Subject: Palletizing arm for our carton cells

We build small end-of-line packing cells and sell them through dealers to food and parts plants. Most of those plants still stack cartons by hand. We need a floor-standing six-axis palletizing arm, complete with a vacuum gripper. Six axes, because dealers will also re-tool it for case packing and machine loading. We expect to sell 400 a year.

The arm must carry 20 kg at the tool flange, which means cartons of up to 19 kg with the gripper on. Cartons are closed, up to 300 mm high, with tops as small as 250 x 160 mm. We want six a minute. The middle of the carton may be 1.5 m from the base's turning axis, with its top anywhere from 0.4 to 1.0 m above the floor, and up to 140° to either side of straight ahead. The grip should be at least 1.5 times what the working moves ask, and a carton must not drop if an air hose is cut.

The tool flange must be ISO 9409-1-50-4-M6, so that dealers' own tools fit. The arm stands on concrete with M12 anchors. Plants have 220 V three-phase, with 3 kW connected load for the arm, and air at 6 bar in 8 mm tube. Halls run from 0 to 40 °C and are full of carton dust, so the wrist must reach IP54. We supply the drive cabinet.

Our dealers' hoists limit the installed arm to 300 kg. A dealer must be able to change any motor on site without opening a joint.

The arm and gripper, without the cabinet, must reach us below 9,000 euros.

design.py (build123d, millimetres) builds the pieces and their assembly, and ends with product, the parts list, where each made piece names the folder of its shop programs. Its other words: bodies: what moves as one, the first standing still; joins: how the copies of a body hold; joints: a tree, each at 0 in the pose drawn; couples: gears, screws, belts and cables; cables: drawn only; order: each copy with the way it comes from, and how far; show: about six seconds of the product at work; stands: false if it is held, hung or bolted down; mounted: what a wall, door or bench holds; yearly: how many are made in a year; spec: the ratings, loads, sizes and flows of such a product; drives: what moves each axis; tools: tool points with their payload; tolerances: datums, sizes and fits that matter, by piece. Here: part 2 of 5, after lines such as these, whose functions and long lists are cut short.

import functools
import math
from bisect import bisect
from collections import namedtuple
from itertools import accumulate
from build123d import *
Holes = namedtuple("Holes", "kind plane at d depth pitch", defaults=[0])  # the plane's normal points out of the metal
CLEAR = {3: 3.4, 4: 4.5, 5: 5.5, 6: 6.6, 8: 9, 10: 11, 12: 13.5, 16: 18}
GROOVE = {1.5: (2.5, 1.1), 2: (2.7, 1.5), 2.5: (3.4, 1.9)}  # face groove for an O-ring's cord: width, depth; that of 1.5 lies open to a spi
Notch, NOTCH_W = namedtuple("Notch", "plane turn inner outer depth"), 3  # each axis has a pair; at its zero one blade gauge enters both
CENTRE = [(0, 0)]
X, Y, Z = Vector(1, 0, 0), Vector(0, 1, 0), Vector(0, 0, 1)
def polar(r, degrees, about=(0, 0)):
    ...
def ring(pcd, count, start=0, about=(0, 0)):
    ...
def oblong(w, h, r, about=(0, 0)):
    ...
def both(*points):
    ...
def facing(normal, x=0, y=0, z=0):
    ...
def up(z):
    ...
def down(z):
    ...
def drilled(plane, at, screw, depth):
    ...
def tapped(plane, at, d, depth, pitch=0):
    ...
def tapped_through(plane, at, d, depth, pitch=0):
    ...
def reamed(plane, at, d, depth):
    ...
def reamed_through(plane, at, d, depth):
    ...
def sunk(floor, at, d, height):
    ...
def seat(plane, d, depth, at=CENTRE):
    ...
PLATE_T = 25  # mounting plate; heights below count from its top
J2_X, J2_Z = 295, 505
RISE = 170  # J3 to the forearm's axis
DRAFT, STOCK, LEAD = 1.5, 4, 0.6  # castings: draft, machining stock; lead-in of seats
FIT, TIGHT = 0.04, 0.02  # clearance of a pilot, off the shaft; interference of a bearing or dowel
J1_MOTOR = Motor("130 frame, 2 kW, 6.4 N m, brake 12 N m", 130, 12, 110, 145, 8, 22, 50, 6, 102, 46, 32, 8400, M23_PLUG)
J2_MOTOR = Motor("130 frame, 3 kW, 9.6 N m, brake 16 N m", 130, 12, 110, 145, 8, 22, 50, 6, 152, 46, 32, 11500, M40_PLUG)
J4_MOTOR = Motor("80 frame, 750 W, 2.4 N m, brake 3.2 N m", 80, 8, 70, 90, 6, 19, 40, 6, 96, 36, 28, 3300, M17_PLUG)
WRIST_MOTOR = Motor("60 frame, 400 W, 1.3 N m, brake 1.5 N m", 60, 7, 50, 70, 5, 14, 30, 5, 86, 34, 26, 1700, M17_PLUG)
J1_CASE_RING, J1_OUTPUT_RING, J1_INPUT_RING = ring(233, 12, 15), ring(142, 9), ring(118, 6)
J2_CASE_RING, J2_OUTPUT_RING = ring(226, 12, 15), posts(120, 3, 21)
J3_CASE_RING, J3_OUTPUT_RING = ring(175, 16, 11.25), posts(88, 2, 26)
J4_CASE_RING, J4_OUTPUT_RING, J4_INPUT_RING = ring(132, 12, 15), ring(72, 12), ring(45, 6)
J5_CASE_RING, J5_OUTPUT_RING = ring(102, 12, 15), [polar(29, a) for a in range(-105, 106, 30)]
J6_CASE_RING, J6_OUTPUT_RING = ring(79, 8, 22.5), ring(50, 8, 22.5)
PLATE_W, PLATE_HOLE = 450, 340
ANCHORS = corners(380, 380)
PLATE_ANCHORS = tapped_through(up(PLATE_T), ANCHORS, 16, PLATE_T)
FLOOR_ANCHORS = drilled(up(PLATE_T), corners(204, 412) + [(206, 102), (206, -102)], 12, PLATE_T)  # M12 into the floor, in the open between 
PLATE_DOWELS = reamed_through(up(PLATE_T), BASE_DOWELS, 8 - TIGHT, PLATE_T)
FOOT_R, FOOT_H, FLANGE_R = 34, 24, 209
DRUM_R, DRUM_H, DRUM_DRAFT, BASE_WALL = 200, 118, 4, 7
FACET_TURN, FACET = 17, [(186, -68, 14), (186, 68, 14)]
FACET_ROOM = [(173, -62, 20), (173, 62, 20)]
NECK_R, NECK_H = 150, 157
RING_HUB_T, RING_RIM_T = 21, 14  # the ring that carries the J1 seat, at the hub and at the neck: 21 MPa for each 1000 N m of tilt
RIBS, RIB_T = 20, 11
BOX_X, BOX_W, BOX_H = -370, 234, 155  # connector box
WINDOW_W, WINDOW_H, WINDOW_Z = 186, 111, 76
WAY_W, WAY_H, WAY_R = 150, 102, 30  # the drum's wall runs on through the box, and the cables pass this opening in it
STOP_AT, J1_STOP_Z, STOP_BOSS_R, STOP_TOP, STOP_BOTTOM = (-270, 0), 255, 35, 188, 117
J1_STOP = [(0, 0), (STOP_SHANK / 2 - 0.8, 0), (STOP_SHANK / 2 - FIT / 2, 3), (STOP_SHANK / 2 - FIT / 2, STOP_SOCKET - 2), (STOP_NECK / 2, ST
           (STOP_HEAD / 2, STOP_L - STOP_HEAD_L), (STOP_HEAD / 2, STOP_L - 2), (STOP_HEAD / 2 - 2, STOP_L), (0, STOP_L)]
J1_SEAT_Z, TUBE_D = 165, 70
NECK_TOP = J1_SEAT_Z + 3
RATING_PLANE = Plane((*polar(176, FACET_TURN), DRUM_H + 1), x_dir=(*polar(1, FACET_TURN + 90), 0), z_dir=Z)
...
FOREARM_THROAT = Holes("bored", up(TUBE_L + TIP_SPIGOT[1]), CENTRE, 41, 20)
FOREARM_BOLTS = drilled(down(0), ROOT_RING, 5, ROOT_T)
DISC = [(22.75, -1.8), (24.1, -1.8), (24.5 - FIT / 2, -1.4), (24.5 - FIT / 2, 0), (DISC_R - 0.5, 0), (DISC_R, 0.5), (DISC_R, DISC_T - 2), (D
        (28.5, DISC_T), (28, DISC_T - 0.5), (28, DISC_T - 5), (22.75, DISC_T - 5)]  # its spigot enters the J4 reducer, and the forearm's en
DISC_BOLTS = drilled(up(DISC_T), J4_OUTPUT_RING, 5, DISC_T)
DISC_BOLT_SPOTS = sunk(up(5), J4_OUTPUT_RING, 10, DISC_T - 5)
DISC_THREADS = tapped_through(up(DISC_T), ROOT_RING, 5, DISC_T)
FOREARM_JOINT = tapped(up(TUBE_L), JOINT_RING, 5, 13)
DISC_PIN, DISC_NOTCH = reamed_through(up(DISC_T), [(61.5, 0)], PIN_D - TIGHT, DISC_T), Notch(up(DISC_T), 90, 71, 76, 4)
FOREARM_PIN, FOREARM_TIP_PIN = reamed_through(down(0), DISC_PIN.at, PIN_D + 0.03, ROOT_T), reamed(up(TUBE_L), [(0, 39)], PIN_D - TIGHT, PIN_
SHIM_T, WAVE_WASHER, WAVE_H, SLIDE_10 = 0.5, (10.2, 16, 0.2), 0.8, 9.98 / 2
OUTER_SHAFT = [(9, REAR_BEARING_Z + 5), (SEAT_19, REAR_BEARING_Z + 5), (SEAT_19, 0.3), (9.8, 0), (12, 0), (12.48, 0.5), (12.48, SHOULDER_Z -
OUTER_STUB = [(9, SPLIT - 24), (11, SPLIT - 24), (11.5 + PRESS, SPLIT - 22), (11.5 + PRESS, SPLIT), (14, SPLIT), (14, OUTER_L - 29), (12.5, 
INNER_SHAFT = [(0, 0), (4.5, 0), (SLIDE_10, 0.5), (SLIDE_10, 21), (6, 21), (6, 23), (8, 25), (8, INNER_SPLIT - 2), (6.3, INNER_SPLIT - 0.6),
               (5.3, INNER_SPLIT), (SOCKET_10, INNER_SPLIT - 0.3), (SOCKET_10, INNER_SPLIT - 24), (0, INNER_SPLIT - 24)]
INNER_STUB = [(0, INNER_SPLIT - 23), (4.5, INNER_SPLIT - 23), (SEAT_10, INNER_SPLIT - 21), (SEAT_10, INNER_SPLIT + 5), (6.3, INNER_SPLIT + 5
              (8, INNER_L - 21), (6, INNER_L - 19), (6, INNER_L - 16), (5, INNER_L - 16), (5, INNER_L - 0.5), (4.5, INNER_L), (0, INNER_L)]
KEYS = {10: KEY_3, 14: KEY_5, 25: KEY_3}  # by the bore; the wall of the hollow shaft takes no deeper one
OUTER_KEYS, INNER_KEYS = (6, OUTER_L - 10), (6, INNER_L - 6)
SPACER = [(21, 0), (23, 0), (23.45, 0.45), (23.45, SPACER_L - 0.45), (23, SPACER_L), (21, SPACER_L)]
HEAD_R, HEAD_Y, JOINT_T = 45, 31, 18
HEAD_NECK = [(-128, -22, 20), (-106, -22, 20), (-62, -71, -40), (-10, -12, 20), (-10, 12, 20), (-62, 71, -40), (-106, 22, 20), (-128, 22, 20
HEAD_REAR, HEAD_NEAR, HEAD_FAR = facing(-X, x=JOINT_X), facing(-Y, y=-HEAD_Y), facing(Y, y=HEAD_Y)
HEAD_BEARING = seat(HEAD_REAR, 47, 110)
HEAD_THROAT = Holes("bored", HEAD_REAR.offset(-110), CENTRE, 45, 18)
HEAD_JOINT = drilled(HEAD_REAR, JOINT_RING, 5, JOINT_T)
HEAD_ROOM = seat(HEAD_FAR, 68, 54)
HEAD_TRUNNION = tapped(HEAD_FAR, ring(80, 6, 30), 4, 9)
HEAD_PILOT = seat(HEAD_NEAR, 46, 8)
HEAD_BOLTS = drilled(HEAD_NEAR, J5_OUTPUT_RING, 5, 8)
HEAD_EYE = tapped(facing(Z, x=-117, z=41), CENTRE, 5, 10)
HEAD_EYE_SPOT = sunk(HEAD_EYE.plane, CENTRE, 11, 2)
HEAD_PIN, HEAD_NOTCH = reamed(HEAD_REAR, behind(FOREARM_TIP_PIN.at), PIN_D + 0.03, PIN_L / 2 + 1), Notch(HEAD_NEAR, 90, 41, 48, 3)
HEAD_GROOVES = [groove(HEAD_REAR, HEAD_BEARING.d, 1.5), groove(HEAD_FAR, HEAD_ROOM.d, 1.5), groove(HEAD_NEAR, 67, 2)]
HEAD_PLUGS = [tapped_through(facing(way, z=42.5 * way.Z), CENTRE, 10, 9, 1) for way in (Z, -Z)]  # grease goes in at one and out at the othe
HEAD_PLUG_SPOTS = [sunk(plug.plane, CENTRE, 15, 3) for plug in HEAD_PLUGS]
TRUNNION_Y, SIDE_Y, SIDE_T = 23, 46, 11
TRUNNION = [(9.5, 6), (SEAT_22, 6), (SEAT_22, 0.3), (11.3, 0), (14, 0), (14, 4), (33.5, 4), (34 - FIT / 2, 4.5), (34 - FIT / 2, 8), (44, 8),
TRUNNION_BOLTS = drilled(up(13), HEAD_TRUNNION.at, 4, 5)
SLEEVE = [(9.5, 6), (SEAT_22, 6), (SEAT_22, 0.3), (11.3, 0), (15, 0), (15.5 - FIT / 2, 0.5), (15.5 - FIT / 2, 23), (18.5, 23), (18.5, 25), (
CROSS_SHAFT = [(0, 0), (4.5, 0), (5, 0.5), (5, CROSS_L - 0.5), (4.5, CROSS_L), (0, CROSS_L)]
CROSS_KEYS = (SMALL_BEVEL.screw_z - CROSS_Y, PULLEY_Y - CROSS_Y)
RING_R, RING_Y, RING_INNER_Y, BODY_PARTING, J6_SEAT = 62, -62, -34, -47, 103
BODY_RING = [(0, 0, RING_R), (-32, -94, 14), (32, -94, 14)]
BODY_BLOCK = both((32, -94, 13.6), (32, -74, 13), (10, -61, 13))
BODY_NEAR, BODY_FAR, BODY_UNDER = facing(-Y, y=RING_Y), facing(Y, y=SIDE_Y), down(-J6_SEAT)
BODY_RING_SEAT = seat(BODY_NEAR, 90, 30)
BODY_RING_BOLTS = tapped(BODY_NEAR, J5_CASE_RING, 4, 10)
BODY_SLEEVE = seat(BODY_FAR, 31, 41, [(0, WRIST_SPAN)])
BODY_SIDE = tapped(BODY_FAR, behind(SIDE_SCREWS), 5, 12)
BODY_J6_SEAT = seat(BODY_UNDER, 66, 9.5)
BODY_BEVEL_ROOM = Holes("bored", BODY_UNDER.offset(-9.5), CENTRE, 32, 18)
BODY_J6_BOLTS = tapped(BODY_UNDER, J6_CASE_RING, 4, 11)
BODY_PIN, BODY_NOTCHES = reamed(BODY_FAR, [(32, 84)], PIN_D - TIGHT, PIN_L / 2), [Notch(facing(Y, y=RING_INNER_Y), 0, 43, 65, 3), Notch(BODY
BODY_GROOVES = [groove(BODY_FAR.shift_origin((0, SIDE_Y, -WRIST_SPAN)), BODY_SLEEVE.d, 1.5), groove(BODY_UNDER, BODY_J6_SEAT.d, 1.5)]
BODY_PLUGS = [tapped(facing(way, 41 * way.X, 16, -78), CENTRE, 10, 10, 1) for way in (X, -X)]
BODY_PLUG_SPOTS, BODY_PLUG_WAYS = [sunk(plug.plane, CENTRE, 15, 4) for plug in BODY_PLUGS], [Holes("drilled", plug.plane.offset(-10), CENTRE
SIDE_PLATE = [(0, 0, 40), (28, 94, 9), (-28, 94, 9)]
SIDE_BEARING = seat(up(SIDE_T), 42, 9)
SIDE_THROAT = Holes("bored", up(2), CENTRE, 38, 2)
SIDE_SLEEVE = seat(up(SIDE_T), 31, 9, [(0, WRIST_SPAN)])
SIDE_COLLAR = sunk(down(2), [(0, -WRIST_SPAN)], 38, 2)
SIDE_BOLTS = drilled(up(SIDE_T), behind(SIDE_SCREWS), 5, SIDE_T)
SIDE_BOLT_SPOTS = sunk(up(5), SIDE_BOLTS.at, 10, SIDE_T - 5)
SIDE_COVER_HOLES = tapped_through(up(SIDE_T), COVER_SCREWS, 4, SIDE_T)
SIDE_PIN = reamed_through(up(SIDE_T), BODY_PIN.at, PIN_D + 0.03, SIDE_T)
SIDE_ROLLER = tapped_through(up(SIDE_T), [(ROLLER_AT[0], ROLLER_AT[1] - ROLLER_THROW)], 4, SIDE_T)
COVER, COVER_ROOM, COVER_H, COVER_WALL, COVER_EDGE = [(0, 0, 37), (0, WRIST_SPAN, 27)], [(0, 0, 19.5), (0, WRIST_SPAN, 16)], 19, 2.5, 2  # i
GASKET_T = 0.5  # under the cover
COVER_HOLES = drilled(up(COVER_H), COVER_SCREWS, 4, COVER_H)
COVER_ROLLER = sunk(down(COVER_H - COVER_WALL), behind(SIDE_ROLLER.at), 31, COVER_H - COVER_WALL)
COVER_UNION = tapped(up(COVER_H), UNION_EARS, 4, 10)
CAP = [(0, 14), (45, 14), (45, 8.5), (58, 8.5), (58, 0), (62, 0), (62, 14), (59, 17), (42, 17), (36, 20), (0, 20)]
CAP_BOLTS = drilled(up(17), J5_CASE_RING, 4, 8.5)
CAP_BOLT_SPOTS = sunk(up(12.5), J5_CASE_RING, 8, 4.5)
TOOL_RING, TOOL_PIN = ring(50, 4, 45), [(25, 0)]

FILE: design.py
# ---------------------------------------------------------------- gripper: z toward the carton
ADAPTER_T, GRIP_L, GRIP_W, GRIP_H, GRIP_ROOF, GRIP_RIM, GRIP_R, SUCTION_T, FOAM_T = 5, 200, 120, 11, 6, 12, 6, 6, 10
# The adapter is the hub of a swivel, so that no hose crosses J6: a ring that the wrist keeps from turning feeds a channel between two O-rings, and a way leads from it into the gripper
RING_BORE, RING_D, RING_H, RING_PLAY, SWIVEL_Z = 85.5, 112, 17.5, 0.25, -4
HUB_R, CUP_R, LIP_Z = RING_BORE / 2 - 0.15, 32.5, SWIVEL_Z - RING_H / 2 - RING_PLAY
ADAPTER = [(0, -4), (15.25, -4), (15.75 - FIT / 2, -3.5), (15.75 - FIT / 2, 0), (CUP_R, 0), (CUP_R, -11), (36, -11), (36, LIP_Z - 2), (46, LIP_Z - 2), (46, LIP_Z), (HUB_R, LIP_Z), (HUB_R, ADAPTER_T - 0.5), (HUB_R - 0.5, ADAPTER_T),
           (15.75 - FIT / 2, ADAPTER_T), (15.75 - FIT / 2, ADAPTER_T + 2), (15.25, ADAPTER_T + 2.5), (0, ADAPTER_T + 2.5)]
Recess = namedtuple("Recess", "z width root")
SWIVEL_CHANNEL, SWIVEL_SEALS = Recess(SWIVEL_Z, 4, 75), [Recess(SWIVEL_Z + side * 5.2, 2.65, 82) for side in (-1, 1)]
VACUUM_WAY_R, WAY_O_RING = 37, (6, 1.5)
ADAPTER_WAY = sunk(up(SWIVEL_Z - SWIVEL_CHANNEL.width / 2), [(-VACUUM_WAY_R, 0)], 5, ADAPTER_T - SWIVEL_Z + SWIVEL_CHANNEL.width / 2)
SWIVEL_RING = [(r, side * z) for side, way in ((-1, 1), (1, -1)) for r, z in ((RING_BORE / 2, RING_H / 2 - 1.5), (RING_BORE / 2 + 0.6, RING_H / 2), (RING_D / 2 - 1, RING_H / 2), (RING_D / 2, RING_H / 2 - 1))[::way]]
PORT_TURN, STAY_R, STAY_D, STAY_L = 35, SIDE_Y + SIDE_T / 2, 5, 35  # a pin in the side plate's edge enters a slot in the ring
RING_PORT = tapped(facing(X, x=RING_D / 2 - 1), CENTRE, 9.73, 7, 0.907)  # G1/8
RING_WAY = Holes("drilled", RING_PORT.plane, CENTRE, 5, (RING_D - RING_BORE) / 2)
RING_SLOT_W, RING_SLOT_DEEP = 6, 7
RING_SLOT = [(*polar(r, 90 - PORT_TURN), RING_SLOT_W / 2) for r in (STAY_R - 1, RING_D / 2 + 4)]
SIDE_STAY = reamed(facing(Y, y=J6_SEAT, z=SIDE_T / 2), CENTRE, STAY_D - TIGHT, 11)
ADAPTER_BOLTS = drilled(up(ADAPTER_T), TOOL_RING, 6, ADAPTER_T)
ADAPTER_PIN = reamed_through(up(ADAPTER_T), TOOL_PIN, 6.1, ADAPTER_T)
GRIP_OUTLINE, GRIP_CHAMBER = oblong(GRIP_L, GRIP_W, GRIP_R), oblong(GRIP_L - 2 * GRIP_RIM, GRIP_W - 2 * GRIP_RIM, 10)
THIN_WALL, GRIP_POCKETS = 3, [oblong(57, 94, 9, (side * 58.5, 0)) for side in (1, -1)]  # roof and suction plate are milled down to this, for a carton of 19 kg; a band across the roof takes the screws
CORD, CORD_D, CORD_GROOVE = oblong(GRIP_L - 18, GRIP_W - 18, 13), 2, (2.5, 1.5)  # seals the suction plate
GRIP_SCREWS = [(x, y) for y in (-55.5, 55.5) for x in (-92, -48, 48, 92)] + both((95.5, 0))
GRIP_PILOT = seat(down(0), 31.5, 3)
GRIP_PIN = reamed(down(0), TOOL_PIN, 6.1, 4)
GRIP_BOLTS = drilled(down(0), TOOL_RING, 6, GRIP_ROOF)
GRIP_WAY = Holes("drilled", down(0), ADAPTER_WAY.at, ADAPTER_WAY.d, GRIP_ROOF)
GRIP_WAY_SEAL = sunk(down(GROOVE[WAY_O_RING[1]][1]), ADAPTER_WAY.at, WAY_O_RING[0] + 2 * WAY_O_RING[1], GROOVE[WAY_O_RING[1]][1])
GRIP_PLATE = drilled(down(0), GRIP_SCREWS, 3, GRIP_H)  # unscrewed from above, plate and foam come off together
GRIP_PLATE_SPOTS = sunk(down(4.5), GRIP_SCREWS, 6, 4.5)  # their heads pass under the swivel's elbow
SUCTION_THREADS = tapped_through(down(0), GRIP_SCREWS, 3, SUCTION_T)
# 165 cm2 hold 1160 N at 70 kPa: twice what a carton of 19 kg, 300 high, asks at 10 m/s2 sideways, which is J1's full speed at full reach and the controller's limit for that load.
# One open cell draws the vacuum under 70 kPa through its nozzle, and the pressure switch then forbids the lift
CELL_W, CELL_L, CELL_WEB, NOZZLE_D = 42, 50, 6, 2
CELLS = [((CELL_W + CELL_WEB) * (i - 1.5), (CELL_L + CELL_WEB) * side / 2) for side in (-1, 1) for i in range(4)]
CELL_R, NOZZLES = 6, Holes("drilled", down(0), CELLS, NOZZLE_D, SUCTION_T)
CONDUIT_D, HOSE_D, PORT_H, PORT_REACH, PORT_THREAD, EYE_H, HOSE_CLAMP_W = 42, 8, 15.5, 23.5, 5.5, 11, 10
GLAND_D, GLAND_Z, GLAND_T, GLAND_TURN = 40, 3, 12, -130  # a rubber insert in each conduit fitting grips the leads
EJECTOR_PORTS = (-7, 7)  # air inlet and vacuum port, both behind

# ---------------------------------------------------------------- bought drive parts
Pulley = namedtuple("Pulley", "teeth bore hub_d hub screw_z motor flanges", defaults=[(-1,)])  # hub: how far it stands toward -z; the belt slides on over an end with no flange
J4_MOTOR_PULLEY = Pulley(J4_MOTOR_TEETH, J4_MOTOR.shaft, 34, 33.5, -18, J4_MOTOR)
J5_MOTOR_PULLEY = Pulley(MOTOR_TEETH, WRIST_MOTOR.shaft, 29, 20.5, -12, WRIST_MOTOR)
J6_MOTOR_PULLEY = Pulley(MOTOR_TEETH, WRIST_MOTOR.shaft, 29, 7.5, -9.5, WRIST_MOTOR)
OUTER_PULLEY, INNER_PULLEY, WRIST_PULLEY = Pulley(MOTOR_TEETH, 25, 0, 0, 0, None, (-1, 1)), Pulley(MOTOR_TEETH, 10, WAVE_WASHER[1], -1, 0, None, (-1, 1)), Pulley(WRIST_TEETH, 10, 13, 1, 0, None)
PITCH_LINE, BELT_BACK, TOOTH_H = {3: 0.38, 5: 0.57}, {3: 0.9, 5: 1}, {3: 1.2, 5: 2}  # by the pitch: pitch line over the pulley, back over the pitch line, depth of the teeth
B6800, B6900, B6805, B6005, B6806, B6816 = (10, 19, 5), (10, 22, 6), (25, 37, 7), (25, 47, 12), (30, 42, 7), (80, 100, 10)  # bore, outside, width
J1_OUTPUT_THREADS = tapped(down(0), [(x, -y) for x, y in J1_OUTPUT_RING], 12, 24)
J1_CASE_HOLES = drilled(down(20), J1_CASE_RING, 10, 27)
J1_INPUT_THREADS = tapped_through(up(83), J1_INPUT_RING, 5, 7)
J2_GEAR_L, J3_GEAR_L, GEAR_HEAD, SHAFT_END = 107, 127, 7, tapped(up(J2_MOTOR.reach), CENTRE, 6, 14)
J2_CASE_THREADS = tapped_through(down(0), J2_CASE_RING, 10, 26)
J2_OUTPUT_HOLES, J3_OUTPUT_HOLES = drilled(down(-24), J2_OUTPUT_RING, 12, 79), drilled(down(-20), J3_OUTPUT_RING, 10, 70)
J3_CASE_HOLES = drilled(up(24), J3_CASE_RING, 8, 24)
J4_CASE_HOLES, J4_OUTPUT_THREADS = drilled(up(11), J4_CASE_RING, 5, 11), tapped(up(25), J4_OUTPUT_RING, 5, 7.5)
J4_INPUT_THREADS, J4_PULLEY_HOLES = tapped_through(down(-39.5), J4_INPUT_RING, 4, 6.6), drilled(down(-1.5), J4_INPUT_RING, 4, 7.5)
J5_CASE_HOLES, J5_OUTPUT_THREADS = drilled(up(0), J5_CASE_RING, 4, 9), tapped(up(31), J5_OUTPUT_RING, 5, 10)
J6_CASE_HOLES, J6_OUTPUT_THREADS = drilled(up(7), J6_CASE_RING, 4, 7), tapped(up(21), J6_OUTPUT_RING, 4, 8)


# ---------------------------------------------------------------- lofted bodies
def section(x, y0, y1, z0, z1, n, mid, slope, side):
    """The outline across X at x: y0 to y1 wide at height mid, z0 to z1 high. n: 2 an ellipse, 3 full, 6 nearly square; (above, below) if they differ. Both halves lean in from mid by slope, the draft."""
    y, half, edges = (y0 + y1) / 2, (y1 - y0) / 2, []
    for high, power in zip((z1 - mid, z0 - mid), n if isinstance(n, tuple) else (n, n)):
        if abs(high) < 1e-6:
            edges.append(Edge.make_line((x, y1, mid), (x, y0, mid)))
            continue
        lean = min(slope * abs(high), 0.6 * half)
        turns = [k * math.pi / 400 for k in range(401)]
        rise = [abs(math.sin(t)) ** (2 / power) if 0 < k < 400 else 0 for k, t in enumerate(turns)]
        fine = [Vector(x, y + (half - lean * r) * math.copysign(abs(math.cos(t)) ** (2 / power), math.cos(t)), mid + high * r) for t, r in zip(turns, rise)]
        run = [0, *accumulate((b - a).length for a, b in zip(fine, fine[1:]))]
        spots = [(bisect(run, s := run[-1] * k / 12) - 1, s) for k in range(1, 12)]
        points = [fine[0], *(fine[i] + (fine[i + 1] - fine[i]) * ((s - run[i]) / (run[i + 1] - run[i])) for i, s in spots), fine[-1]]
        ways = [Vector(0, -lean, way * high).normalized() * (run[-1] / 12) for way in (1, -1)]
        edges.append(Edge.make_spline(points, ways, parameters=list(range(13)), scale=False))
    return Wire([edges[side < 0], Edge.make_line((x, y0, mid), (x, y1, mid))] if side else edges)


def rounded(s, depth, how):
    """Rows that close the end s over depth: a "dome", a barrel about "y" or "z" (which narrows at its tip, for draft), or "flat" with an edge of that radius."""
    x, y0, y1, z0, z1, n, mid = s
    y, out = (y0 + y1) / 2, []
    for f in (0.12, 0.2, 0.3, 0.4, 0.5, 0.6, 0.7, 0.8, 0.87, 0.93, 0.97, 0.99, 1):
        fy, fz = {"dome": (f, f), "y": (1, f), "z": (f, 1 - (1 - f) ** 4 * 1.3), "flat": (1, 1)}[how]
        edge = abs(depth) * (1 - f) * (how == "flat")
        out.append((x + depth * (1 - math.sqrt(1 - f * f)), y + (y0 - y) * fy + edge, y + (y1 - y) * fy - edge, mid + (z0 - mid) * fz + edge, mid + (z1 - mid) * fz - edge, n, mid))
    return out


def even(rows):
    """Rows at even steps, on curves that pass through the given ones and never overshoot them: a loft through uneven sections bulges."""
    flat = [(*r[:5], *(r[5] if isinstance(r[5], tuple) else (r[5], r[5])), r[6]) for r in rows]
    steps = [math.hypot(b[0] - a[0], max(abs(v - u) for u, v in zip(a[1:5], b[1:5]))) for a, b in zip(flat, flat[1:])]
    rates = [[(v - u) / h for u, v in zip(a, b)] for a, b, h in zip(flat, flat[1:], steps)]
    slopes = [rates[0], *([2 * p * q / (p + q) if p * q > 0 else 0 for p, q in zip(a, b)] for a, b in zip(rates, rates[1:])), rates[-1]]
    out, count = [], min(max(round(sum(steps) / 15), 20), 40)
    for i in range(count):
        s, k = i * sum(steps) / (count - 1), 0
        while k < len(steps) - 1 and s > steps[k]:
            s, k = s - steps[k], k + 1
        t, h = s / steps[k], steps[k]
        r = [(1 + 2 * t) * (1 - t) ** 2 * a + t * (1 - t) ** 2 * h * p + t * t * (3 - 2 * t) * b + t * t * (t - 1) * h * q for a, b, p, q in zip(flat[k], flat[k + 1], slopes[k], slopes[k + 1])]
        out.append((*r[:5], (r[5], r[6]), r[7]))
    return out


def laid(rows, wall, start, end, past):
    rows = [(*r[:5], r[5] if len(r) > 5 else 2.5, r[6] if len(r) > 6 else (r[3] + r[4]) / 2) for r in rows]
    if wall:
        slope = lambda k, i: (rows[min(k + 1, len(rows) - 1)][i] - rows[max(k - 1, 0)][i]) / (rows[min(k + 1, len(rows) - 1)][0] - rows[max(k - 1, 0)][0])
        rows = [(r[0], *(r[i] + wall * math.hypot(1, slope(k, i)) * (1 if i % 2 else -1) for i in range(1, 5)), *r[5:]) for k, r in enumerate(rows)]
    for way, how in ((1, start), (-1, end)):
        first, rest = (rows[0], rows[1:]) if way > 0 else (rows[-1], rows[-2::-1])
        first = (first[0] + way * (wall if how else -past * bool(wall)), *first[1:])
        rows = ((rounded(first, way * max(how[0] - wall, 1), how[1]) if how else [first]) + rest)[::way]
    return even(rows)


def body(rows, wall=0.0, start=None, end=None, side=0, past=1.0, draft=1.5, at=Plane.XY):
    """A smooth solid along X through rows (x, y0, y1, z0, z1, n, mid); n and mid may be left off; mid = z0 (a flat bottom) is for solid bodies with square or dome ends only.
    start, end: (depth, "dome", "y", "z" or "flat") closes that end inside the first or last x, round or with an edge radius, and the next row lies further in than depth; None cuts it square and leaves it open.
    With wall: the room inside, which runs past an open end. side: 1 or -1 gives only what lies above or below mid; a room then reaches 1 past it, so that a half shell is the one less the other. at: where X, Y and Z lie."""
    rows = [(*r[:6], r[6] - side * bool(wall)) for r in laid(rows, wall, start, end, past)]
    near = [(rows[max(k - 1, 0)], rows[min(k + 1, len(rows) - 1)]) for k in range(len(rows))]
    steep = [min(math.hypot(1, max(abs(b[1] - a[1]), abs(b[2] - a[2])) / (b[0] - a[0])), 4) for a, b in near]
    return Solid.make_loft([at * section(*r, math.tan(math.radians(draft)) * s, side) for r, s in zip(rows, steep)])


# ---------------------------------------------------------------- features
LOW, HIGH = (Align.CENTER, Align.CENTER, Align.MIN), (Align.CENTER, Align.CENTER, Align.MAX)


def outline_path(circles):
    """Anticlockwise round the circles (x, y, r), as a belt runs; a negative r is hollow. For each: where its arc starts, its middle, its end."""
    turns = [math.degrees(math.atan2(b[1] - a[1], b[0] - a[0]) - math.acos((a[2] - b[2]) / math.dist(a[:2], b[:2]))) for a, b in zip(circles, circles[1:] + circles[:1])]
    arcs = []
    for (x, y, r), start, end in zip(circles, turns[-1:] + turns, turns):
        sweep = (end - start) % 360 - 360 * (r < 0)
        arcs.append([polar(r, start + sweep * f, (x, y)) for f in (0, 0.5, 1)])
    return arcs


def outline(circles):
    """The face inside those circles and their tangents."""
    if len(circles) == 1:
        return Face(Wire.make_circle(circles[0][2], Plane(circles[0][:2])))
    arcs = outline_path(circles)
    return Face(Wire([e for a, b in zip(arcs, arcs[1:] + arcs[:1]) for e in (Edge.make_three_point_arc(*a), Edge.make_line(a[2], b[0]))]))


def slab(circles, thickness, plane=Plane.XY):
    return Solid.extrude(plane * outline(circles), plane.z_dir * thickness)


def drafted(circles, plane, above, below=0, edge=0, draft=DRAFT):
    """A cast body that tapers both ways from the plane, its end edges rounded; edge may give a radius for each end."""
    with BuildPart() as lump:
        for face, height, radius in zip((plane * outline(circles), -(plane * outline(circles))), (above, below), edge if isinstance(edge, tuple) else (edge, edge)):
            if height:
                extrude(face, height, taper=draft)
                if radius and height > radius:
                    fillet(lump.faces().sort_by(Axis(plane.origin, face.normal_at()))[-1].edges(), radius)
    return lump.part


def turned(section, plane=Plane.XY):
    """A round body about the plane's normal, from its half section: corners (r, z), or (r, z, radius) where they are rounded."""
    half = Face(Wire.make_polygon([(r, 0, z) for r, z, *_ in section]))
    for r, z, radius in (corner for corner in section if len(corner) == 3):
        half = half.fillet_2d(radius, half.vertices().sort_by_distance((r, 0, z))[:1])
    return Solid.revolve(plane * half, 360, Axis(plane.origin, plane.z_dir))


def cut(*patterns):
    """Takes each pattern of holes out of the piece that is being built."""
    for h in patterns:
        r = h.d / 2
        section = {
            "tapped": [(0, 0), (r, 0), (r, -h.depth), (r - h.pitch / 2, -h.depth), (r - h.pitch / 2, -h.depth - 3 * h.pitch), (0, -h.depth - 3 * h.pitch)],
            "reamed": [(0, 0), (r, 0), (r, -h.depth), (r - 0.1, -h.depth), (r - 0.1, -h.depth - 1), (0, -h.depth - 1)],
            "seat": [(0, 0), (r + LEAD, 0), (r, -LEAD), (r, -h.depth), (0, -h.depth)],
        }.get(h.kind, [(0, 0), (r, 0), (r, -h.depth), (0, -h.depth)])
        if h.kind == "groove":
            section = [(r + side * GROOVE[h.pitch][0] / 2, z) for side, z in ((-1, 0), (1, 0), (1, -h.depth), (-1, -h.depth))]
        with Locations(h.plane), Locations(*h.at):
            add(turned(section), mode=Mode.SUBTRACT)


def faced(plane, w, h, height, at=(0, 0)):
    """Mills the stock off over that plane."""
    with Locations(plane), Locations(at):
        Box(w, h, height, align=LOW, mode=Mode.SUBTRACT)


def blend(piece, radius):
    """Rounds the seam that the last body has left."""
    fillet(piece.edges(Select.NEW), radius)


def spur_outline(teeth):
    """Involute teeth of 20 degrees, one of them on +x."""
    r, pressure = MODULE * teeth / 2, math.radians(20)
    base = r * math.cos(pressure)
    involute = lambda radius: math.tan(a := math.acos(min(base / radius, 1))) - a
    half = lambda radius: math.degrees((math.pi * MODULE / 2 - BACKLASH) / (2 * r) + involute(r) - involute(radius))
    radii, edges = [r + MODULE * k for k in (-1.25, -0.7, -0.15, 0.4, 1)], []
    for k in range(teeth):
        a = 360 * k / teeth
        rising, falling = [Vector(polar(q, a - half(q))) for q in radii], [Vector(polar(q, a + half(q))) for q in radii[::-1]]
        edges += [Edge.make_spline(rising), Edge.make_line(rising[-1], falling[0]), Edge.make_spline(falling), Edge.make_line(falling[-1], polar(radii[0], a + 360 / teeth - half(radii[0])))]
    return Face(Wire(edges))


def cut_teeth(teeth, face):
    with BuildSketch() as gaps:
        Circle(MODULE * (teeth + 4) / 2)
        add(spur_outline(teeth), mode=Mode.SUBTRACT)
    extrude(gaps.sketch, face, mode=Mode.SUBTRACT)


def cut_keyway(w, top):
    with BuildSketch() as way:
        Rectangle(top, w, align=(Align.MIN, Align.CENTER))
    extrude(way.sketch, 100, both=True, mode=Mode.SUBTRACT)


def key_outline(key, z=0):
    return [(0, z + end * (key.long - key.w) / 2, key.w / 2) for end in (1, -1)]


def key_top(bore):
    return bore / 2 + KEYS[bore].w - KEYS[bore].sunk


def cut_key_seats(bore, places):
    for z in places:
        add(slab(key_outline(KEYS[bore], z), 5, facing(X, x=bore / 2 - KEYS[bore].sunk)), mode=Mode.SUBTRACT)


def cut_notches(*notches):
    for n in notches:
        add(slab([(*polar(r, n.turn), NOTCH_W / 2) for r in (n.inner, n.outer)], -n.depth, n.plane), mode=Mode.SUBTRACT)


def cut_buffer_seats(seats):
    """Each lug's face is milled down to under its buffer, and tapped."""
    for h in seats:
        faced(h.plane, BUFFER_D + 10, BUFFER_D + 10, 6, (4, 0))
        cut(h)


# ---------------------------------------------------------------- base
def make_mounting_plate():
    with BuildPart() as plate:
        with BuildSketch():
            RectangleRounded(PLATE_W, PLATE_W, 15)
            Circle(PLATE_HOLE / 2, mode=Mode.SUBTRACT)
        extrude(amount=PLATE_T)
        cut(PLATE_ANCHORS, PLATE_DOWELS, FLOOR_ANCHORS)
    return plate.part


def faceted(radius, facet):
    return [(0, 0, radius)] + [(*polar(math.hypot(x, y), FACET_TURN + math.degrees(math.atan2(y, x))), r) for x, y, r in facet]


@functools.cache
def base_skin():
    floor, drum = up(-STOCK), faceted(DRUM_R, FACET)
    feet = [c for k in range(4) for c in ((0, 0, FLANGE_R), (*polar(272, 90 * k + 22), -60), (*ANCHORS[k], FOOT_R), (*polar(272, 90 * k + 68), -60))]
    with BuildPart() as skin:
        add(drafted(drum, floor, DRUM_H + STOCK, edge=5, draft=DRUM_DRAFT))
        add(turned([(0, DRUM_H - 1), (NECK_R + 10, DRUM_H - 1), (NECK_R, NECK_H, 8), (100, NECK_H, 4), (97, NECK_TOP + STOCK), (0, NECK_TOP + STOCK)]))
        blend(skin, 5)
        add(drafted(oblong(-BOX_X - 105, BOX_W, 14, ((BOX_X - 115) / 2, 0)), floor, BOX_H + STOCK, edge=8, draft=1.1))
        blend(skin, 4)
        add(drafted(feet, floor, FOOT_H + STOCK, edge=3, draft=3))
        blend(skin, 3)
        add(drafted([(*STOP_AT, STOP_BOSS_R)], up(BOX_H - 2), STOP_TOP + STOCK + 2 - BOX_H, draft=3))  # carries the J1 stop
        blend(skin, 6)
        add(gable())
        add(drafted(oblong(RATING_L + 6, RATING_W + 6, 4), RATING_PLANE.offset(-4), 4 + 2))
        for turn in (360 * (k + 0.5) / RIBS for k in range(RIBS)):
            if abs(turn - 180) > 50 and abs((turn - FACET_TURN + 180) % 360 - 180) > 27:
                add(gusset(turn, NECK_R - 5, 186, DRUM_H - 2, NECK_H - 4))
        for turn in range(45, 360, 90):
            add(gusset(turn, 186, 244, FOOT_H - 2, 80))
    return skin.part


def gable():
    """A rib across the roof of the connector box, from the J1 stop to both walls."""
    ribs = ((BOX_H - 2, BOX_W / 2 - 22, 11), (STOP_TOP - 1, STOP_BOSS_R - 12, 9))
    return Solid.make_loft([(up(z) * outline([(STOP_AT[0], side * y, r) for side in (1, -1)])).outer_wire() for z, y, r in ribs], True)


def gusset(turn, inner, outer, foot, top):
    """A rib that leans on the base's wall."""
    low, high = [(inner, 0, RIB_T / 2 + 1), (outer - RIB_T / 2, 0, RIB_T / 2 + 1)], [(inner, 0, RIB_T / 2 - 1), (inner + 2, 0, RIB_T / 2 - 1)]
    return Rot(0, 0, turn) * Solid.make_loft([(up(z) * outline(c)).outer_wire() for z, c in ((foot, low), (top, high))], True)


@functools.cache
def base_room():
    with BuildPart() as room:
        add(drafted(faceted(DRUM_R - BASE_WALL, FACET_ROOM), up(-STOCK), DRUM_H - 8 + STOCK, edge=5, draft=DRUM_DRAFT))
        add(turned([(0, 0), (NECK_R + 20, 0), (NECK_R + 20, DRUM_H - 8), (NECK_R + 4, DRUM_H - 8, 8), (NECK_R - 5, NECK_H - RING_RIM_T, 8),
                    (94, NECK_H - RING_HUB_T, 8), (85, J1_SEAT_Z - 23, 4), (31, J1_SEAT_Z - 23), (31, NECK_TOP + STOCK), (0, NECK_TOP + STOCK)]))
        with Locations((BOX_X + 11, 0, BASE_WALL - 1)):
            tunnel = Box(-BOX_X - 131, BOX_W - 2 * BASE_WALL - 4, BOX_H - 2 * BASE_WALL + 1, align=(Align.MIN, Align.CENTER, Align.MIN), mode=Mode.PRIVATE)
        floor, roof = BASE_WALL - 1.5, BOX_H - BASE_WALL + 0.5  # the drum's wall runs into both with a radius
        drum = turned([(0, -STOCK), (DRUM_R + 20, -STOCK), (DRUM_R + 20, floor), (DRUM_R - 0.5, floor, 8), (DRUM_R - 8.5, DRUM_H, 5), (NECK_R + 10, DRUM_H, 5), (NECK_R + 2, roof, 8), (DRUM_R, roof), (DRUM_R, NECK_H), (0, NECK_H)])
        add(tunnel.solid().fillet(5, tunnel.edges()) - drum)
        add(slab(oblong(WAY_W, WAY_H, WAY_R, (0, BASE_WALL - 1 + WAY_H / 2)), 70, facing(X, x=-DRUM_R - 10)))
        add(slab(oblong(70, BOX_W, 5, STOP_AT), 10, up(BOX_H - 14)), mode=Mode.SUBTRACT)  # a band across the roof carries the J1 stop
        add(drafted([(*STOP_AT, STOP_BOSS_R - 2)], down(BOX_H - 10), BOX_H - 10 - STOP_BOTTOM, edge=5, draft=10), mode=Mode.SUBTRACT)
        add(slab(oblong(WINDOW_W, WINDOW_H, 8), 20, PANEL_PLANE.offset(-12)))
        add(slab([(*EARTH_BOSS_AT, 9), (-BOX_W / 2, EARTH_BOSS_AT[1], 12)], EARTH_BOSS_T + 2, BASE_EARTH.plane.offset(-EARTH_BOSS_T)), mode=Mode.SUBTRACT)
    return room.part

def make_base():
    with BuildPart() as base:
        add(base_skin())
        add(base_room(), mode=Mode.SUBTRACT)
        faced(down(0), 800, 500, 10)
        faced(PANEL_PLANE, 300, 200, 20)
        faced(BASE_SEAT.plane, 210, 210, 10)
        faced(BASE_STOP.plane, 80, 80, 10, STOP_AT)
        faced(RATING_PLANE, RATING_L + 10, RATING_W + 10, 3)
        cut(BASE_SEAT, BASE_COLLAR, BASE_BORE, BASE_GROOVE, BASE_BOLTS, BASE_BOLT_SPOTS, BASE_DRAIN_SPOT, BASE_DRAIN)
        cut(BASE_ANCHORS, BASE_ANCHOR_SPOTS, BASE_DOWEL_HOLE, BASE_STOP, BASE_STOP_WAY, BASE_RATING, BASE_PANEL, BASE_VENTS, BASE_EARTH_SPOT, BASE_EARTH)
        cut_notches(BASE_NOTCH)
        add(slab(BASE_DOWEL_SLOT, -BASE_DOWEL_HOLE.depth, down(0)), mode=Mode.SUBTRACT)
    return base.part


def make_j1_stop():
    with BuildPart() as stop:
        add(turned(J1_STOP))
    return stop.part


def make_rating_plate():
    with BuildPart() as plate:
        with BuildSketch():
            RectangleRounded(RATING_L, RATING_W, 2)
            with Locations(*RATING_AT):
                Circle(CLEAR[4] / 2, mode=Mode.SUBTRACT)
        extrude(amount=RATING_T)
    return plate.part


def make_connector_panel():
    with BuildPart() as panel:
        with BuildSketch():
            RectangleRounded(PANEL_W, PANEL_H, 7)
            for socket in (POWER_SOCKET, SIGNAL_SOCKET):
                with Locations(socket.at):
                    RectangleRounded(socket.opening, SOCKET_OPENING, 2, mode=Mode.SUBTRACT)
        extrude(amount=PANEL_T)
        cut(PANEL_HOLES, PANEL_SOCKETS, PANEL_POSTS, PANEL_PILLARS, PANEL_BATTERY, PANEL_AIR, PANEL_EARTH)
    return panel.part


def make_battery_board():
    with BuildPart() as board:
        with BuildSketch():
            Rectangle(BOARD_W, BOARD_H)
            with GridLocations(*BOARD_SCREWS, 2, 2):
                Circle(1.6, mode=Mode.SUBTRACT)
        extrude(amount=BOARD_T)
    return board.part


def make_cable_tube():
    with BuildPart() as tube:
        add(turned(CABLE_TUBE))
    return tube.part


def make_cable_sleeve():
    with BuildPart() as sleeve:
        add(turned(CABLE_SLEEVE))
    return sleeve.part


def make_centre_gear():
    with BuildPart() as gear:
        add(turned(CENTRE_GEAR))
        cut(GEAR_BOLTS, GEAR_BOLT_SPOTS)
        cut_teeth(GEAR_TEETH, GEAR_FACE)
    return gear.part


def make_j1_pinion():
    with BuildPart() as pinion:
        add(turned(PINION))
        cut_keyway(J1_MOTOR.key, J1_MOTOR.shaft / 2 + KEY_H + KEY_PLAY)
        cut(PINION_SET)
        cut_teeth(PINION_TEETH, PINION_FACE)
    return pinion.part


# ---------------------------------------------------------------- turntable
@functools.cache
def turntable_skin():
    with BuildPart() as skin:
        add(turned(HUB))
        add(drafted(MOTOR_PAD, Plane.XZ, 72, 72, edge=6))
        blend(skin, 4)
        add(drafted(TOWER, Plane.XZ, TOWER_NEAR, TOWER_FAR, edge=(10, 2)))
        blend(skin, 5)
        add(drafted(oblong(LIFT_BOSS, 22, 3, (LIFT_REAR[0], LIFT_REAR[1] - 7)), Plane.XZ, LIFT_BOSS / 2 - LIFT_Y, 4, edge=1.5))
        add(drafted(OUTRIGGER, Plane.XZ, 25, 25, edge=5))
        add(drafted(OUTRIGGER_NOSE, Plane.XZ, NOSE_T / 2 + 3, NOSE_T / 2 + 3))
        add(drafted(DECK_PAD, Plane.XZ, 58, BRACKET_Y + 8, edge=4))
        add(drafted([(J2_X, J2_Z, 126)], Plane.XZ, STOCK - J2_SEAT_Y))
        add(drafted(J2_MARK, Plane.XZ.offset(TOWER_NEAR - 4), STOCK + 4 - J2_SEAT_Y - TOWER_NEAR, draft=5))
        for stop in J2_STOPS:
            add(drafted(beside(stop, J2_LUG), Plane.XZ, -LUG_Y, 10, edge=(2, 5)))
        add(turned([(0, 0), (J2_LUG_R, 0), (J2_LUG_R + 1.5, 55), (0, 55)], J2_FACE.offset(STOCK)), mode=Mode.SUBTRACT)
    return skin.part


@functools.cache
def turntable_rooms():
    with BuildPart() as gear_room:
        add(turned(HUB_ROOM))
        add(turned([(0, 241), (34, 241, 5), (34, 264, 5), (52, 277, 5), (52, 310), (0, 310)], facing(Z, x=J1_MOTOR_X)))
        with Locations(up(275)), Locations(*ring(J1_MOTOR.pcd, 4, 45, (J1_MOTOR_X, 0)), *BRACKET_AT, *TURN_PLUGS.at):
            add(turned([(0, 0), (9, 0, 3), (11, 12), (0, 12)]), mode=Mode.SUBTRACT)
        add(drafted([(*polar(137, turn), 12) for turn in (-90, -70, -50)], up(286), 0, 12, edge=3, draft=8), mode=Mode.SUBTRACT)
    mouth, shoulder = Plane.XZ.offset(-TOWER_FAR), facing(Y, J2_X, 0, J2_Z)
    with BuildPart() as pocket:
        add(drafted([(x, z, r - 1.5) for x, z, r in TOWER_POCKET], mouth, TOWER_FAR + TOWER_NEAR - 8, edge=5, draft=0.9))
        add(turned([(0, -70), (134, -70), (134, J2_SEAT_Y + 23), (103, J2_SEAT_Y + 23, 4), (101, J2_MOTOR_Y + STOCK), (0, J2_MOTOR_Y + STOCK)], shoulder), mode=Mode.SUBTRACT)
        add(drafted(beside(J2_STOPS[1], J2_LUG_RIB), Plane.XZ.offset(70), 0, 26, edge=4), mode=Mode.SUBTRACT)
        for (x, z), drop, height in ((LIFT_REAR, TOWER_EYES[0].depth, 20), (LIFT_FRONT, 40, 42)):
            add(drafted(oblong(LIFT_BOSS + 2, height, 4, (x, z - drop + height / 2)), Plane.XZ.offset(70), 0, 70 + LIFT_Y + LIFT_BOSS / 2, edge=2, draft=0.9), mode=Mode.SUBTRACT)
        for turn, reach in ((180, 240), (240, 250)):
            add(drafted([(*polar(90, turn, (J2_X, J2_Z)), 5), (*polar(reach, turn, (J2_X, J2_Z)), 5)], Plane.XZ.offset(70), 0, 55), mode=Mode.SUBTRACT)
        add(turned([(0, J2_SEAT_Y - STOCK), (88, J2_SEAT_Y - STOCK), (87, J2_MOTOR_Y - 24, 5), (52, J2_MOTOR_Y - 24), (52, 0), (0, 0)], shoulder))
    return gear_room.part, pocket.part


def make_turntable():
    with BuildPart() as table:
        add(turntable_skin())
        add(turntable_rooms(), mode=Mode.SUBTRACT)
        faced(down(SKIRT_Z), 300, 300, 10)
        faced(up(DECK_Z), 260, 240, 20, (-74, 0))
        faced(TURN_PLUGS.plane, 280, LAND_W, 10, (0, LAND_Y))
        cut(TOWER_FLANGE, sunk(J2_BACK, CENTRE, 206, STOCK + 1), *NOSE_FLANKS)
        cut(TURN_FLANGE, TURN_SEAT, TURN_GROOVE, TURN_BOLTS, TURN_BEARING)
        cut(TURN_SEAL, TURN_PILOT, TURN_MOTOR_GROOVE, TURN_MOTOR, TURN_BRACKET, TURN_CLAMP, TURN_PLUGS, TURN_ROW)
        cut(TOWER_SEAT, TOWER_GROOVE, TOWER_BOLTS, TURN_STOP)
        cut(TOWER_BOLT_SPOTS, TOWER_PILOT, TOWER_MOTOR_GROOVE, TOWER_MOTOR, TOWER_PLUGS, HUB_CLAMPS, *TOWER_EYE_SPOTS, *TOWER_EYES)
        cut_buffer_seats(TOWER_BUFFERS)
        cut_notches(TURN_NOTCH, TOWER_NOTCH)
    return table.part


def make_harness_bracket():
    t, top = BRACKET_T, CONDUIT_Z - DECK_Z
    with BuildPart() as bracket:
        with BuildSketch(Plane.YZ) as side:
            Polygon((-BRACKET_FOOT, 0), (0, 0), (0, top), (-t, top), (-t, t), (-BRACKET_FOOT, t), align=None)
            fillet(side.vertices().sort_by_distance((0, 0, 0))[0], 2 * t)
            fillet(side.vertices().sort_by_distance((-t, t, 0))[0], t)
        extrude(amount=BRACKET_W / 2, both=True)
        with Locations(facing(-Y, z=top)):
            Cylinder(BRACKET_W / 2, t, align=LOW)
            Cylinder(FITTING_HOLE / 2, t, align=LOW, mode=Mode.SUBTRACT)
        cut(drilled(facing(Z, y=-BRACKET_Y, z=t), BRACKET_AT, 6, t))
    return bracket.part


def support_legs(start, end):
    """Two legs that meet in a tab, in the plane of the ramp; y counts from the ramp's foot."""
    inner, outer, crotch = SUPPORT_X - SUPPORT_LEG / 2, SUPPORT_X + SUPPORT_LEG / 2, SUPPORT_RAMP - SUPPORT_STRAIGHT
    with BuildSketch() as legs:
        Polygon((0, crotch), *both((inner, SUPPORT_STRAIGHT), (inner, start), (outer, start), (outer, SUPPORT_STRAIGHT), (SUPPORT_LEG, crotch), (SUPPORT_LEG, end)), align=None)
        fillet(legs.vertices().filter_by_position(Axis.Y, 0, SUPPORT_RAMP), SUPPORT_CORNER)
    return legs.sketch


def make_conduit_support():
    t, reach = SUPPORT_T, SUPPORT_KNEE + SUPPORT_TAB
    under = [(SUPPORT_FOOT, 0), (SUPPORT_KNEE, SUPPORT_RISE)]
    over = [(y - t * math.tan(math.radians(SUPPORT_SLOPE / 2)), z + t) for y, z in under[::-1]]
    ramp = Plane((0, SUPPORT_FOOT, 0), x_dir=X, z_dir=(0, *polar(1, 90 + SUPPORT_SLOPE)))
    with BuildPart() as support:
        with BuildSketch(Plane.YZ) as side:
            Polygon((0, 0), *under, (reach, SUPPORT_RISE), (reach, SUPPORT_RISE + t), *over, (0, t), align=None)
            for corner, radius in zip(under + over, (2 * t, t, 2 * t, t)):
                fillet(side.vertices().sort_by_distance((*corner, 0))[0], radius)
        extrude(amount=SUPPORT_X + SUPPORT_LEG, both=True)
        extrude(ramp * support_legs(-SUPPORT_FOOT, SUPPORT_RAMP + SUPPORT_TAB), amount=SUPPORT_FOOT, both=True, mode=Mode.INTERSECT)
        for holes, radius in ((SUPPORT_EARS, SUPPORT_LEG / 2), (SUPPORT_EYE, SUPPORT_LEG)):
            with Locations(holes.plane), Locations(*holes.at):
                Cylinder(radius, t, align=HIGH)
        cut(SUPPORT_EARS, SUPPORT_EYE)
    return support.part


# ---------------------------------------------------------------- upper arm
@functools.cache
def upper_arm_skin():
    parting = up(ARM_MID)
    with BuildPart() as skin:
        add(body(ARM_ROWS, **ARM_ENDS))
        for x, pad, *_ in ARM_PADS:
            add(drafted([(x, 0, pad + 2)], up(30), 0, 30 + STOCK, draft=3))
        add(drafted(STOP_LUG, parting, 16, ARM_MID - DOG_Z, edge=3))
        add(drafted(STOP_ROOT, parting, 22, 42, edge=5))
        blend(skin, 2)
        for lug in (BACK_LUG, FRONT_LUG):
            add(drafted(lug, parting, 10, 10, edge=3))
            blend(skin, 3)
        add(drafted(J3_LUG_DOG, up(14), 0, 14 - DOG_Z, edge=3, draft=2))
        blend(skin, 4)
        add(drafted(oblong(24, 90, 8, (CLAMP_X, CLAMP_Y)), up(CLAMP_Z - 14), 14 + 3, draft=3))
        add(drafted([(*HOLDER_XY, 12)], up(11), 0, 9, draft=5))
    return skin.part


@functools.cache
def upper_arm_room():
    with BuildPart() as room:
        add(body(ARM_ROWS, ARM_WALL, **ARM_ENDS))
        for x, _, boss, hole, height in ARM_PADS:
            add(drafted([(x, 0, boss + 3)], up(0), height, edge=3, draft=5), mode=Mode.SUBTRACT)
            blend(room, 4)
            add(drafted([(x, 0, hole)], up(height + 2), 0, height + 2 + STOCK))
        for x in ARM_RIBS:
            add(drafted([(x, -150, 4), (x, 150, 4)], up(0), 33), mode=Mode.SUBTRACT)
            blend(room, 3)
        add(drafted(oblong(24, 90, 8, (CLAMP_X, CLAMP_Y)), up(CLAMP_Z), 0, 19, draft=3), mode=Mode.SUBTRACT)
        add(drafted([(*HOLDER_XY, 15)], up(11), HOLDER_FOOT_Z - 11, draft=20), mode=Mode.SUBTRACT)
        for window in ARM_WINDOWS:
            add(drafted(window, up(80), 45))
    return room.part


def make_upper_arm():
    with BuildPart() as arm:
        add(upper_arm_skin())
        add(upper_arm_room(), mode=Mode.SUBTRACT)
        for x, pad, *_ in ARM_PADS:
            cut(sunk(down(0), [(x, 0)], 2 * pad + 8, STOCK + 1))
        faced(ARM_CLAMP.plane, 30, 96, 5)
        cut(ARM_J2_SEAT, ARM_J3_SEAT, ARM_J2_BOLTS, ARM_J3_BOLTS, *ARM_J2_GROOVES, *ARM_J3_GROOVES, ARM_CLAMP, ARM_DRAINS, ARM_HOLDER_SPOT, ARM_HOLDER)
        cut_notches(*ARM_NOTCHES)
    return arm.part


# ---------------------------------------------------------------- elbow
@functools.cache
def elbow_skin():
    with BuildPart() as skin:
        add(drafted(ELBOW_FRAME, Plane.XZ, 76, 5, edge=(5, 3)))
        add(body(BARREL_ROWS, at=facing(-Y, z=RISE)))
        add(drafted(oblong(LID_L + 4, 30, 6, (LID_X, LID_Z - 11)), Plane.XZ, LID_W / 2 + 3, LID_W / 2 + 3, edge=3))
        blend(skin, 2)
        add(drafted([(0, 0, DRUM3_R - 0.8)], Plane.XZ, STOCK - J3_SEAT_Y, J3_MOTOR_Y + STOCK))
        add(drafted(J3_MARK, Plane.XZ, -J3_SEAT_Y - 1, 4, edge=2))
        for stop in J3_STOPS:
            add(drafted(beside(stop, J3_LUG), Plane.XZ.offset(66), -LUG_Y - 66, edge=2))
        add(drafted([(*p, 10) for p in HANGER_AT], Plane.XZ.offset(66), 14 + STOCK))
    return skin.part


@functools.cache
def elbow_rooms():
    with BuildPart() as barrel:
        add(slab(CHAMBER, CHAMBER_X - BACK_X + STOCK, ELBOW_REAR.offset(-STOCK)))
        add(turned([(0, -36), (68, -36, 4), (68, -BULKHEAD_T, 4), (54, -BULKHEAD_T), (54, 3), (72, 3, 3), (72, NOSE_X + STOCK - J4_SEAT_X), (0, NOSE_X + STOCK - J4_SEAT_X)], J4_FACE))
        add(slab(oblong(34, 48, 8, (82, 0)), 40, up(LID_Z - 34)))
    drum = turned([(0, J3_SEAT_Y - STOCK), (73, J3_SEAT_Y - STOCK), (73, -40, 4), (82, -32, 4), (82, J3_MOTOR_Y - 24, 4), (52, J3_MOTOR_Y - 24), (52, J3_MOTOR_Y + STOCK), (0, J3_MOTOR_Y + STOCK)], facing(Y))
    return barrel.part, drum, *(drafted(pocket, Plane.XZ.offset(-5), 5 - POCKET_FLOOR, edge=4) for pocket in ELBOW_POCKETS)


def make_elbow_housing():
    with BuildPart() as elbow:
        add(elbow_skin())
        add(elbow_rooms(), mode=Mode.SUBTRACT)
        faced(J3_FACE, 24, 50, 10, (HANGER_AT[0][0], (HANGER_AT[0][1] + HANGER_AT[1][1]) / 2))
        cut(ELBOW_FLANGE, sunk(J3_BACK, CENTRE, 202, STOCK + 1))
        faced(ELBOW_PLATE.plane, 180, 180, 6, (0, -25))
        faced(facing(X, x=NOSE_X, z=RISE), 180, 180, 10)
        faced(ELBOW_LID.plane, 90, 100, 10)
        cut(ELBOW_SEAT, ELBOW_GROOVE, ELBOW_BOLTS, ELBOW_HANGER)
        cut(ELBOW_PILOT, ELBOW_MOTOR_GROOVE, ELBOW_MOTOR, ELBOW_PLUGS, ELBOW_PLUG_WAYS)
        cut(ELBOW_J4_FACE, ELBOW_J4_SEAT, ELBOW_J4_BOLTS, ELBOW_PLATE, ELBOW_PINS, ELBOW_LID, ELBOW_DRAINS)
        cut_buffer_seats(ELBOW_BUFFERS)
        cut_notches(ELBOW_NOTCH, NOSE_NOTCH)
    return elbow.part


def make_motor_plate():
    with BuildPart() as plate:
        with BuildSketch():
            add(outline(MOTOR_PLATE))
        extrude(amount=MOTOR_PLATE_T)
        cut(PLATE_J4_PILOT, PLATE_WRIST_PILOTS, PLATE_J4_BOLTS, PLATE_WRIST_BOLTS, PLATE_HOLES, PLATE_PIN_HOLES)
    return plate.part


def make_belt_lid():
    with BuildPart() as lid:
        with BuildSketch():
            RectangleRounded(LID_L, LID_W, 6)
        extrude(amount=LID_T)
        cut(LID_HOLES, LID_EJECTOR, LID_EYE)
    return lid.part


def make_conduit_hanger():
    with BuildPart() as hanger:
        with BuildSketch():
            add(outline(HANGER))
            with Locations(FITTING_AT):
                Circle(FITTING_HOLE / 2, mode=Mode.SUBTRACT)
            with Locations(*HANGER_AT):
                Circle(CLEAR[6] / 2, mode=Mode.SUBTRACT)
        extrude(amount=HANGER_T)
    return hanger.part


# ---------------------------------------------------------------- forearm
FOREARM_ENDS = (-ROOT_SPIGOT[1] - 2, TUBE_L + TIP_SPIGOT[1] + 2)


@functools.cache
def forearm_skin():
    with BuildPart() as skin:
        with BuildSketch(Plane.XZ):
            with BuildLine():
                Polyline(FOREARM_CURVE[0], (56, ROOT_T + 4.5), (ROOT_R + 2, ROOT_T + 1.5), (ROOT_R + 2, FOREARM_ENDS[0]), (0, FOREARM_ENDS[0]), (0, FOREARM_ENDS[1]), (TIP_R, FOREARM_ENDS[1]), (TIP_R, TUBE_L - 8), FOREARM_CURVE[-1])
                Spline(*FOREARM_CURVE)
            make_face()
        revolve(axis=Axis.Z)
    return skin.part

@functools.cache
def forearm_room():
    inside = [(r - FOREARM_WALL, z) for r, z in FOREARM_CURVE[:-2]] + [(29, 431), (28, TUBE_L - 24)]
    with BuildPart() as room:
        with BuildSketch(Plane.XZ):
            with BuildLine():
                Polyline(inside[0], (45, 12), (30, 12), (26, FUNNEL_TOP), (16, FUNNEL_TOP), (16, FOREARM_ENDS[0]), (0, FOREARM_ENDS[0]), (0, FOREARM_ENDS[1]), (18, FOREARM_ENDS[1]), (18, TUBE_L - 10), inside[-1])
                Spline(*inside)
            make_face()
        revolve(axis=Axis.Z)
    return room.part


def make_forearm():
    (root, low), (tip, high) = ROOT_SPIGOT, TIP_SPIGOT
    with BuildPart() as arm:
        add(forearm_skin())
        add(forearm_room(), mode=Mode.SUBTRACT)
        add(turned([(0, -10), (80, -10), (80, ROOT_T + 5), (56, ROOT_T + 5), (56, ROOT_T), (ROOT_R, ROOT_T), (ROOT_R, 0), (root, 0), (root, 0.5 - low), (root - 0.5, -low), (0, -low)]), mode=Mode.SUBTRACT)
        add(turned([(0, high), (tip - 0.5, high), (tip, high - 0.5), (tip, 0), (50, 0), (50, 10), (0, 10)], up(TUBE_L)), mode=Mode.SUBTRACT)
        cut(FOREARM_SEAT, FOREARM_THROAT, FOREARM_BOLTS, FOREARM_JOINT, FOREARM_PIN, FOREARM_TIP_PIN)
        with Locations(up(FUNNEL_Z)):
            Cone(SHAFT_SEAT_D / 2, SHAFT_SEAT_D / 2 + (FUNNEL_TOP - FUNNEL_Z) * math.tan(math.radians(FUNNEL_ANGLE)), FUNNEL_TOP - FUNNEL_Z, align=LOW, mode=Mode.SUBTRACT)
    return arm.part


def make_forearm_disc():
    with BuildPart() as disc:
        add(turned(DISC))
        cut(DISC_BOLTS, DISC_BOLT_SPOTS, DISC_THREADS, DISC_PIN)
        cut_notches(DISC_NOTCH)
    return disc.part


def make_outer_shaft():
    with BuildPart() as shaft:
        add(turned(OUTER_SHAFT))
        cut_key_seats(25, OUTER_KEYS[:1])
    return shaft.part


def make_outer_wrist_shaft():
    with BuildPart() as shaft:
        add(turned(OUTER_STUB))
        cut_key_seats(25, OUTER_KEYS[1:])
    return shaft.part


def make_inner_shaft():
    with BuildPart() as shaft:
        add(turned(INNER_SHAFT))
        cut_key_seats(10, INNER_KEYS[:1])
    return shaft.part


def make_inner_wrist_shaft():
    with BuildPart() as shaft:
        add(turned(INNER_STUB))
        cut_key_seats(10, INNER_KEYS[1:])
    return shaft.part


def make_bearing_spacer():
    with BuildPart() as spacer:
        add(turned(SPACER))
    return spacer.part


# ---------------------------------------------------------------- wrist
@functools.cache
def wrist_housing_skin():
    with BuildPart() as skin:
        add(drafted(HEAD_NECK, Plane.XZ, HEAD_Y - 1.5, HEAD_Y - 1.5, edge=14))
        add(drafted([(0, 0, HEAD_R)], Plane.XZ, HEAD_Y + 3, HEAD_Y + 3))
        blend(skin, 3)
        add(turned([(0, -3), (TIP_R, -3), (TIP_R, JOINT_T + 1, 2), (0, JOINT_T + 8)], facing(X, x=JOINT_X)))
        blend(skin, 3)
    return skin.part


@functools.cache
def wrist_housing_room():
    with BuildPart() as room:
        add(turned([(0, -HEAD_Y - 3), (20, -HEAD_Y - 3), (20, -20), (31, -20, 3), (31, HEAD_Y + 3), (0, HEAD_Y + 3)], facing(Y)))
        add(turned([(0, JOINT_X - 3), (20.5, JOINT_X - 3), (20.5, -24), (17, -20), (0, -20)], facing(X)))
    return room.part


def make_wrist_housing():
    with BuildPart() as housing:
        add(wrist_housing_skin())
        add(wrist_housing_room(), mode=Mode.SUBTRACT)
        faced(HEAD_REAR, 100, 100, 10)
        for side in (HEAD_NEAR, HEAD_FAR):
            faced(side, 200, 100, 20, (JOINT_X + JOINT_T + 100, 0))
        cut(HEAD_BEARING, HEAD_THROAT, HEAD_JOINT, HEAD_ROOM, HEAD_TRUNNION, HEAD_PILOT, HEAD_BOLTS, HEAD_EYE_SPOT, HEAD_EYE)
        cut(HEAD_PIN, *HEAD_GROOVES, *HEAD_PLUG_SPOTS, *HEAD_PLUGS)
        cut_notches(HEAD_NOTCH)
    return housing.part


def make_trunnion():
    with BuildPart() as trunnion:
        add(turned(TRUNNION))
        cut(TRUNNION_BOLTS)
    return trunnion.part


def make_cross_shaft():
    with BuildPart() as shaft:
        add(turned(CROSS_SHAFT))
        cut_key_seats(10, CROSS_KEYS)
    return shaft.part


def make_bearing_sleeve():
    with BuildPart() as sleeve:
        add(turned(SLEEVE))
    return sleeve.part


@functools.cache
def wrist_body_skin():
    parting = Plane.XZ.offset(-BODY_PARTING)
    with BuildPart() as skin:
        add(drafted(BODY_RING, parting, BODY_PARTING - RING_Y + 3, RING_INNER_Y - BODY_PARTING, edge=2.5))
        add(drafted(BODY_BLOCK, parting, 0, SIDE_Y + 3 - BODY_PARTING, edge=7))
        add(drafted([(0, 0, 42)], parting.offset(30), 0, 60), mode=Mode.SUBTRACT)
    return skin.part


def make_wrist_body():
    with BuildPart() as wrist:
        add(wrist_body_skin())
        faced(BODY_NEAR, 140, 240, 10)
        faced(BODY_FAR, 140, 240, 10)
        faced(BODY_UNDER, 140, 140, 12)
        cut(BODY_RING_SEAT, BODY_RING_BOLTS, BODY_SLEEVE, BODY_SIDE, BODY_J6_SEAT, BODY_BEVEL_ROOM, BODY_J6_BOLTS)
        cut(BODY_PIN, *BODY_GROOVES, *BODY_PLUG_SPOTS, *BODY_PLUGS, *BODY_PLUG_WAYS)
        cut_notches(*BODY_NOTCHES)
    return wrist.part


def make_side_plate():
    with BuildPart() as plate:
        with BuildSketch():
            add(outline(SIDE_PLATE))
        extrude(amount=SIDE_T)
        cut(SIDE_BEARING, SIDE_THROAT, SIDE_SLEEVE, SIDE_COLLAR, SIDE_BOLTS, SIDE_BOLT_SPOTS, SIDE_COVER_HOLES, SIDE_PIN, SIDE_ROLLER, SIDE_STAY)
    return plate.part


def make_belt_cover():
    with BuildPart() as cover:
        with BuildSketch():
            add(outline(COVER))
        extrude(amount=COVER_H)
        chamfer(cover.faces().sort_by(Axis.Z)[-1].edges(), COVER_EDGE)
        with BuildSketch():
            add(outline(COVER_ROOM))
        extrude(amount=COVER_H - COVER_WALL, mode=Mode.SUBTRACT)
        cut(COVER_HOLES, COVER_ROLLER, COVER_UNION)
    return cover.part


def make_cover_gasket():
    with BuildPart() as gasket:
        with BuildSketch():
            add(outline(COVER))
            add(outline(COVER_ROOM), mode=Mode.SUBTRACT)
        extrude(amount=GASKET_T)
        cut(COVER_HOLES, COVER_ROLLER)
    return gasket.part


def make_j5_cap():
    with BuildPart() as cap:
        add(turned(CAP))
        cut(CAP_BOLTS, CAP_BOLT_SPOTS)
    return cap.part
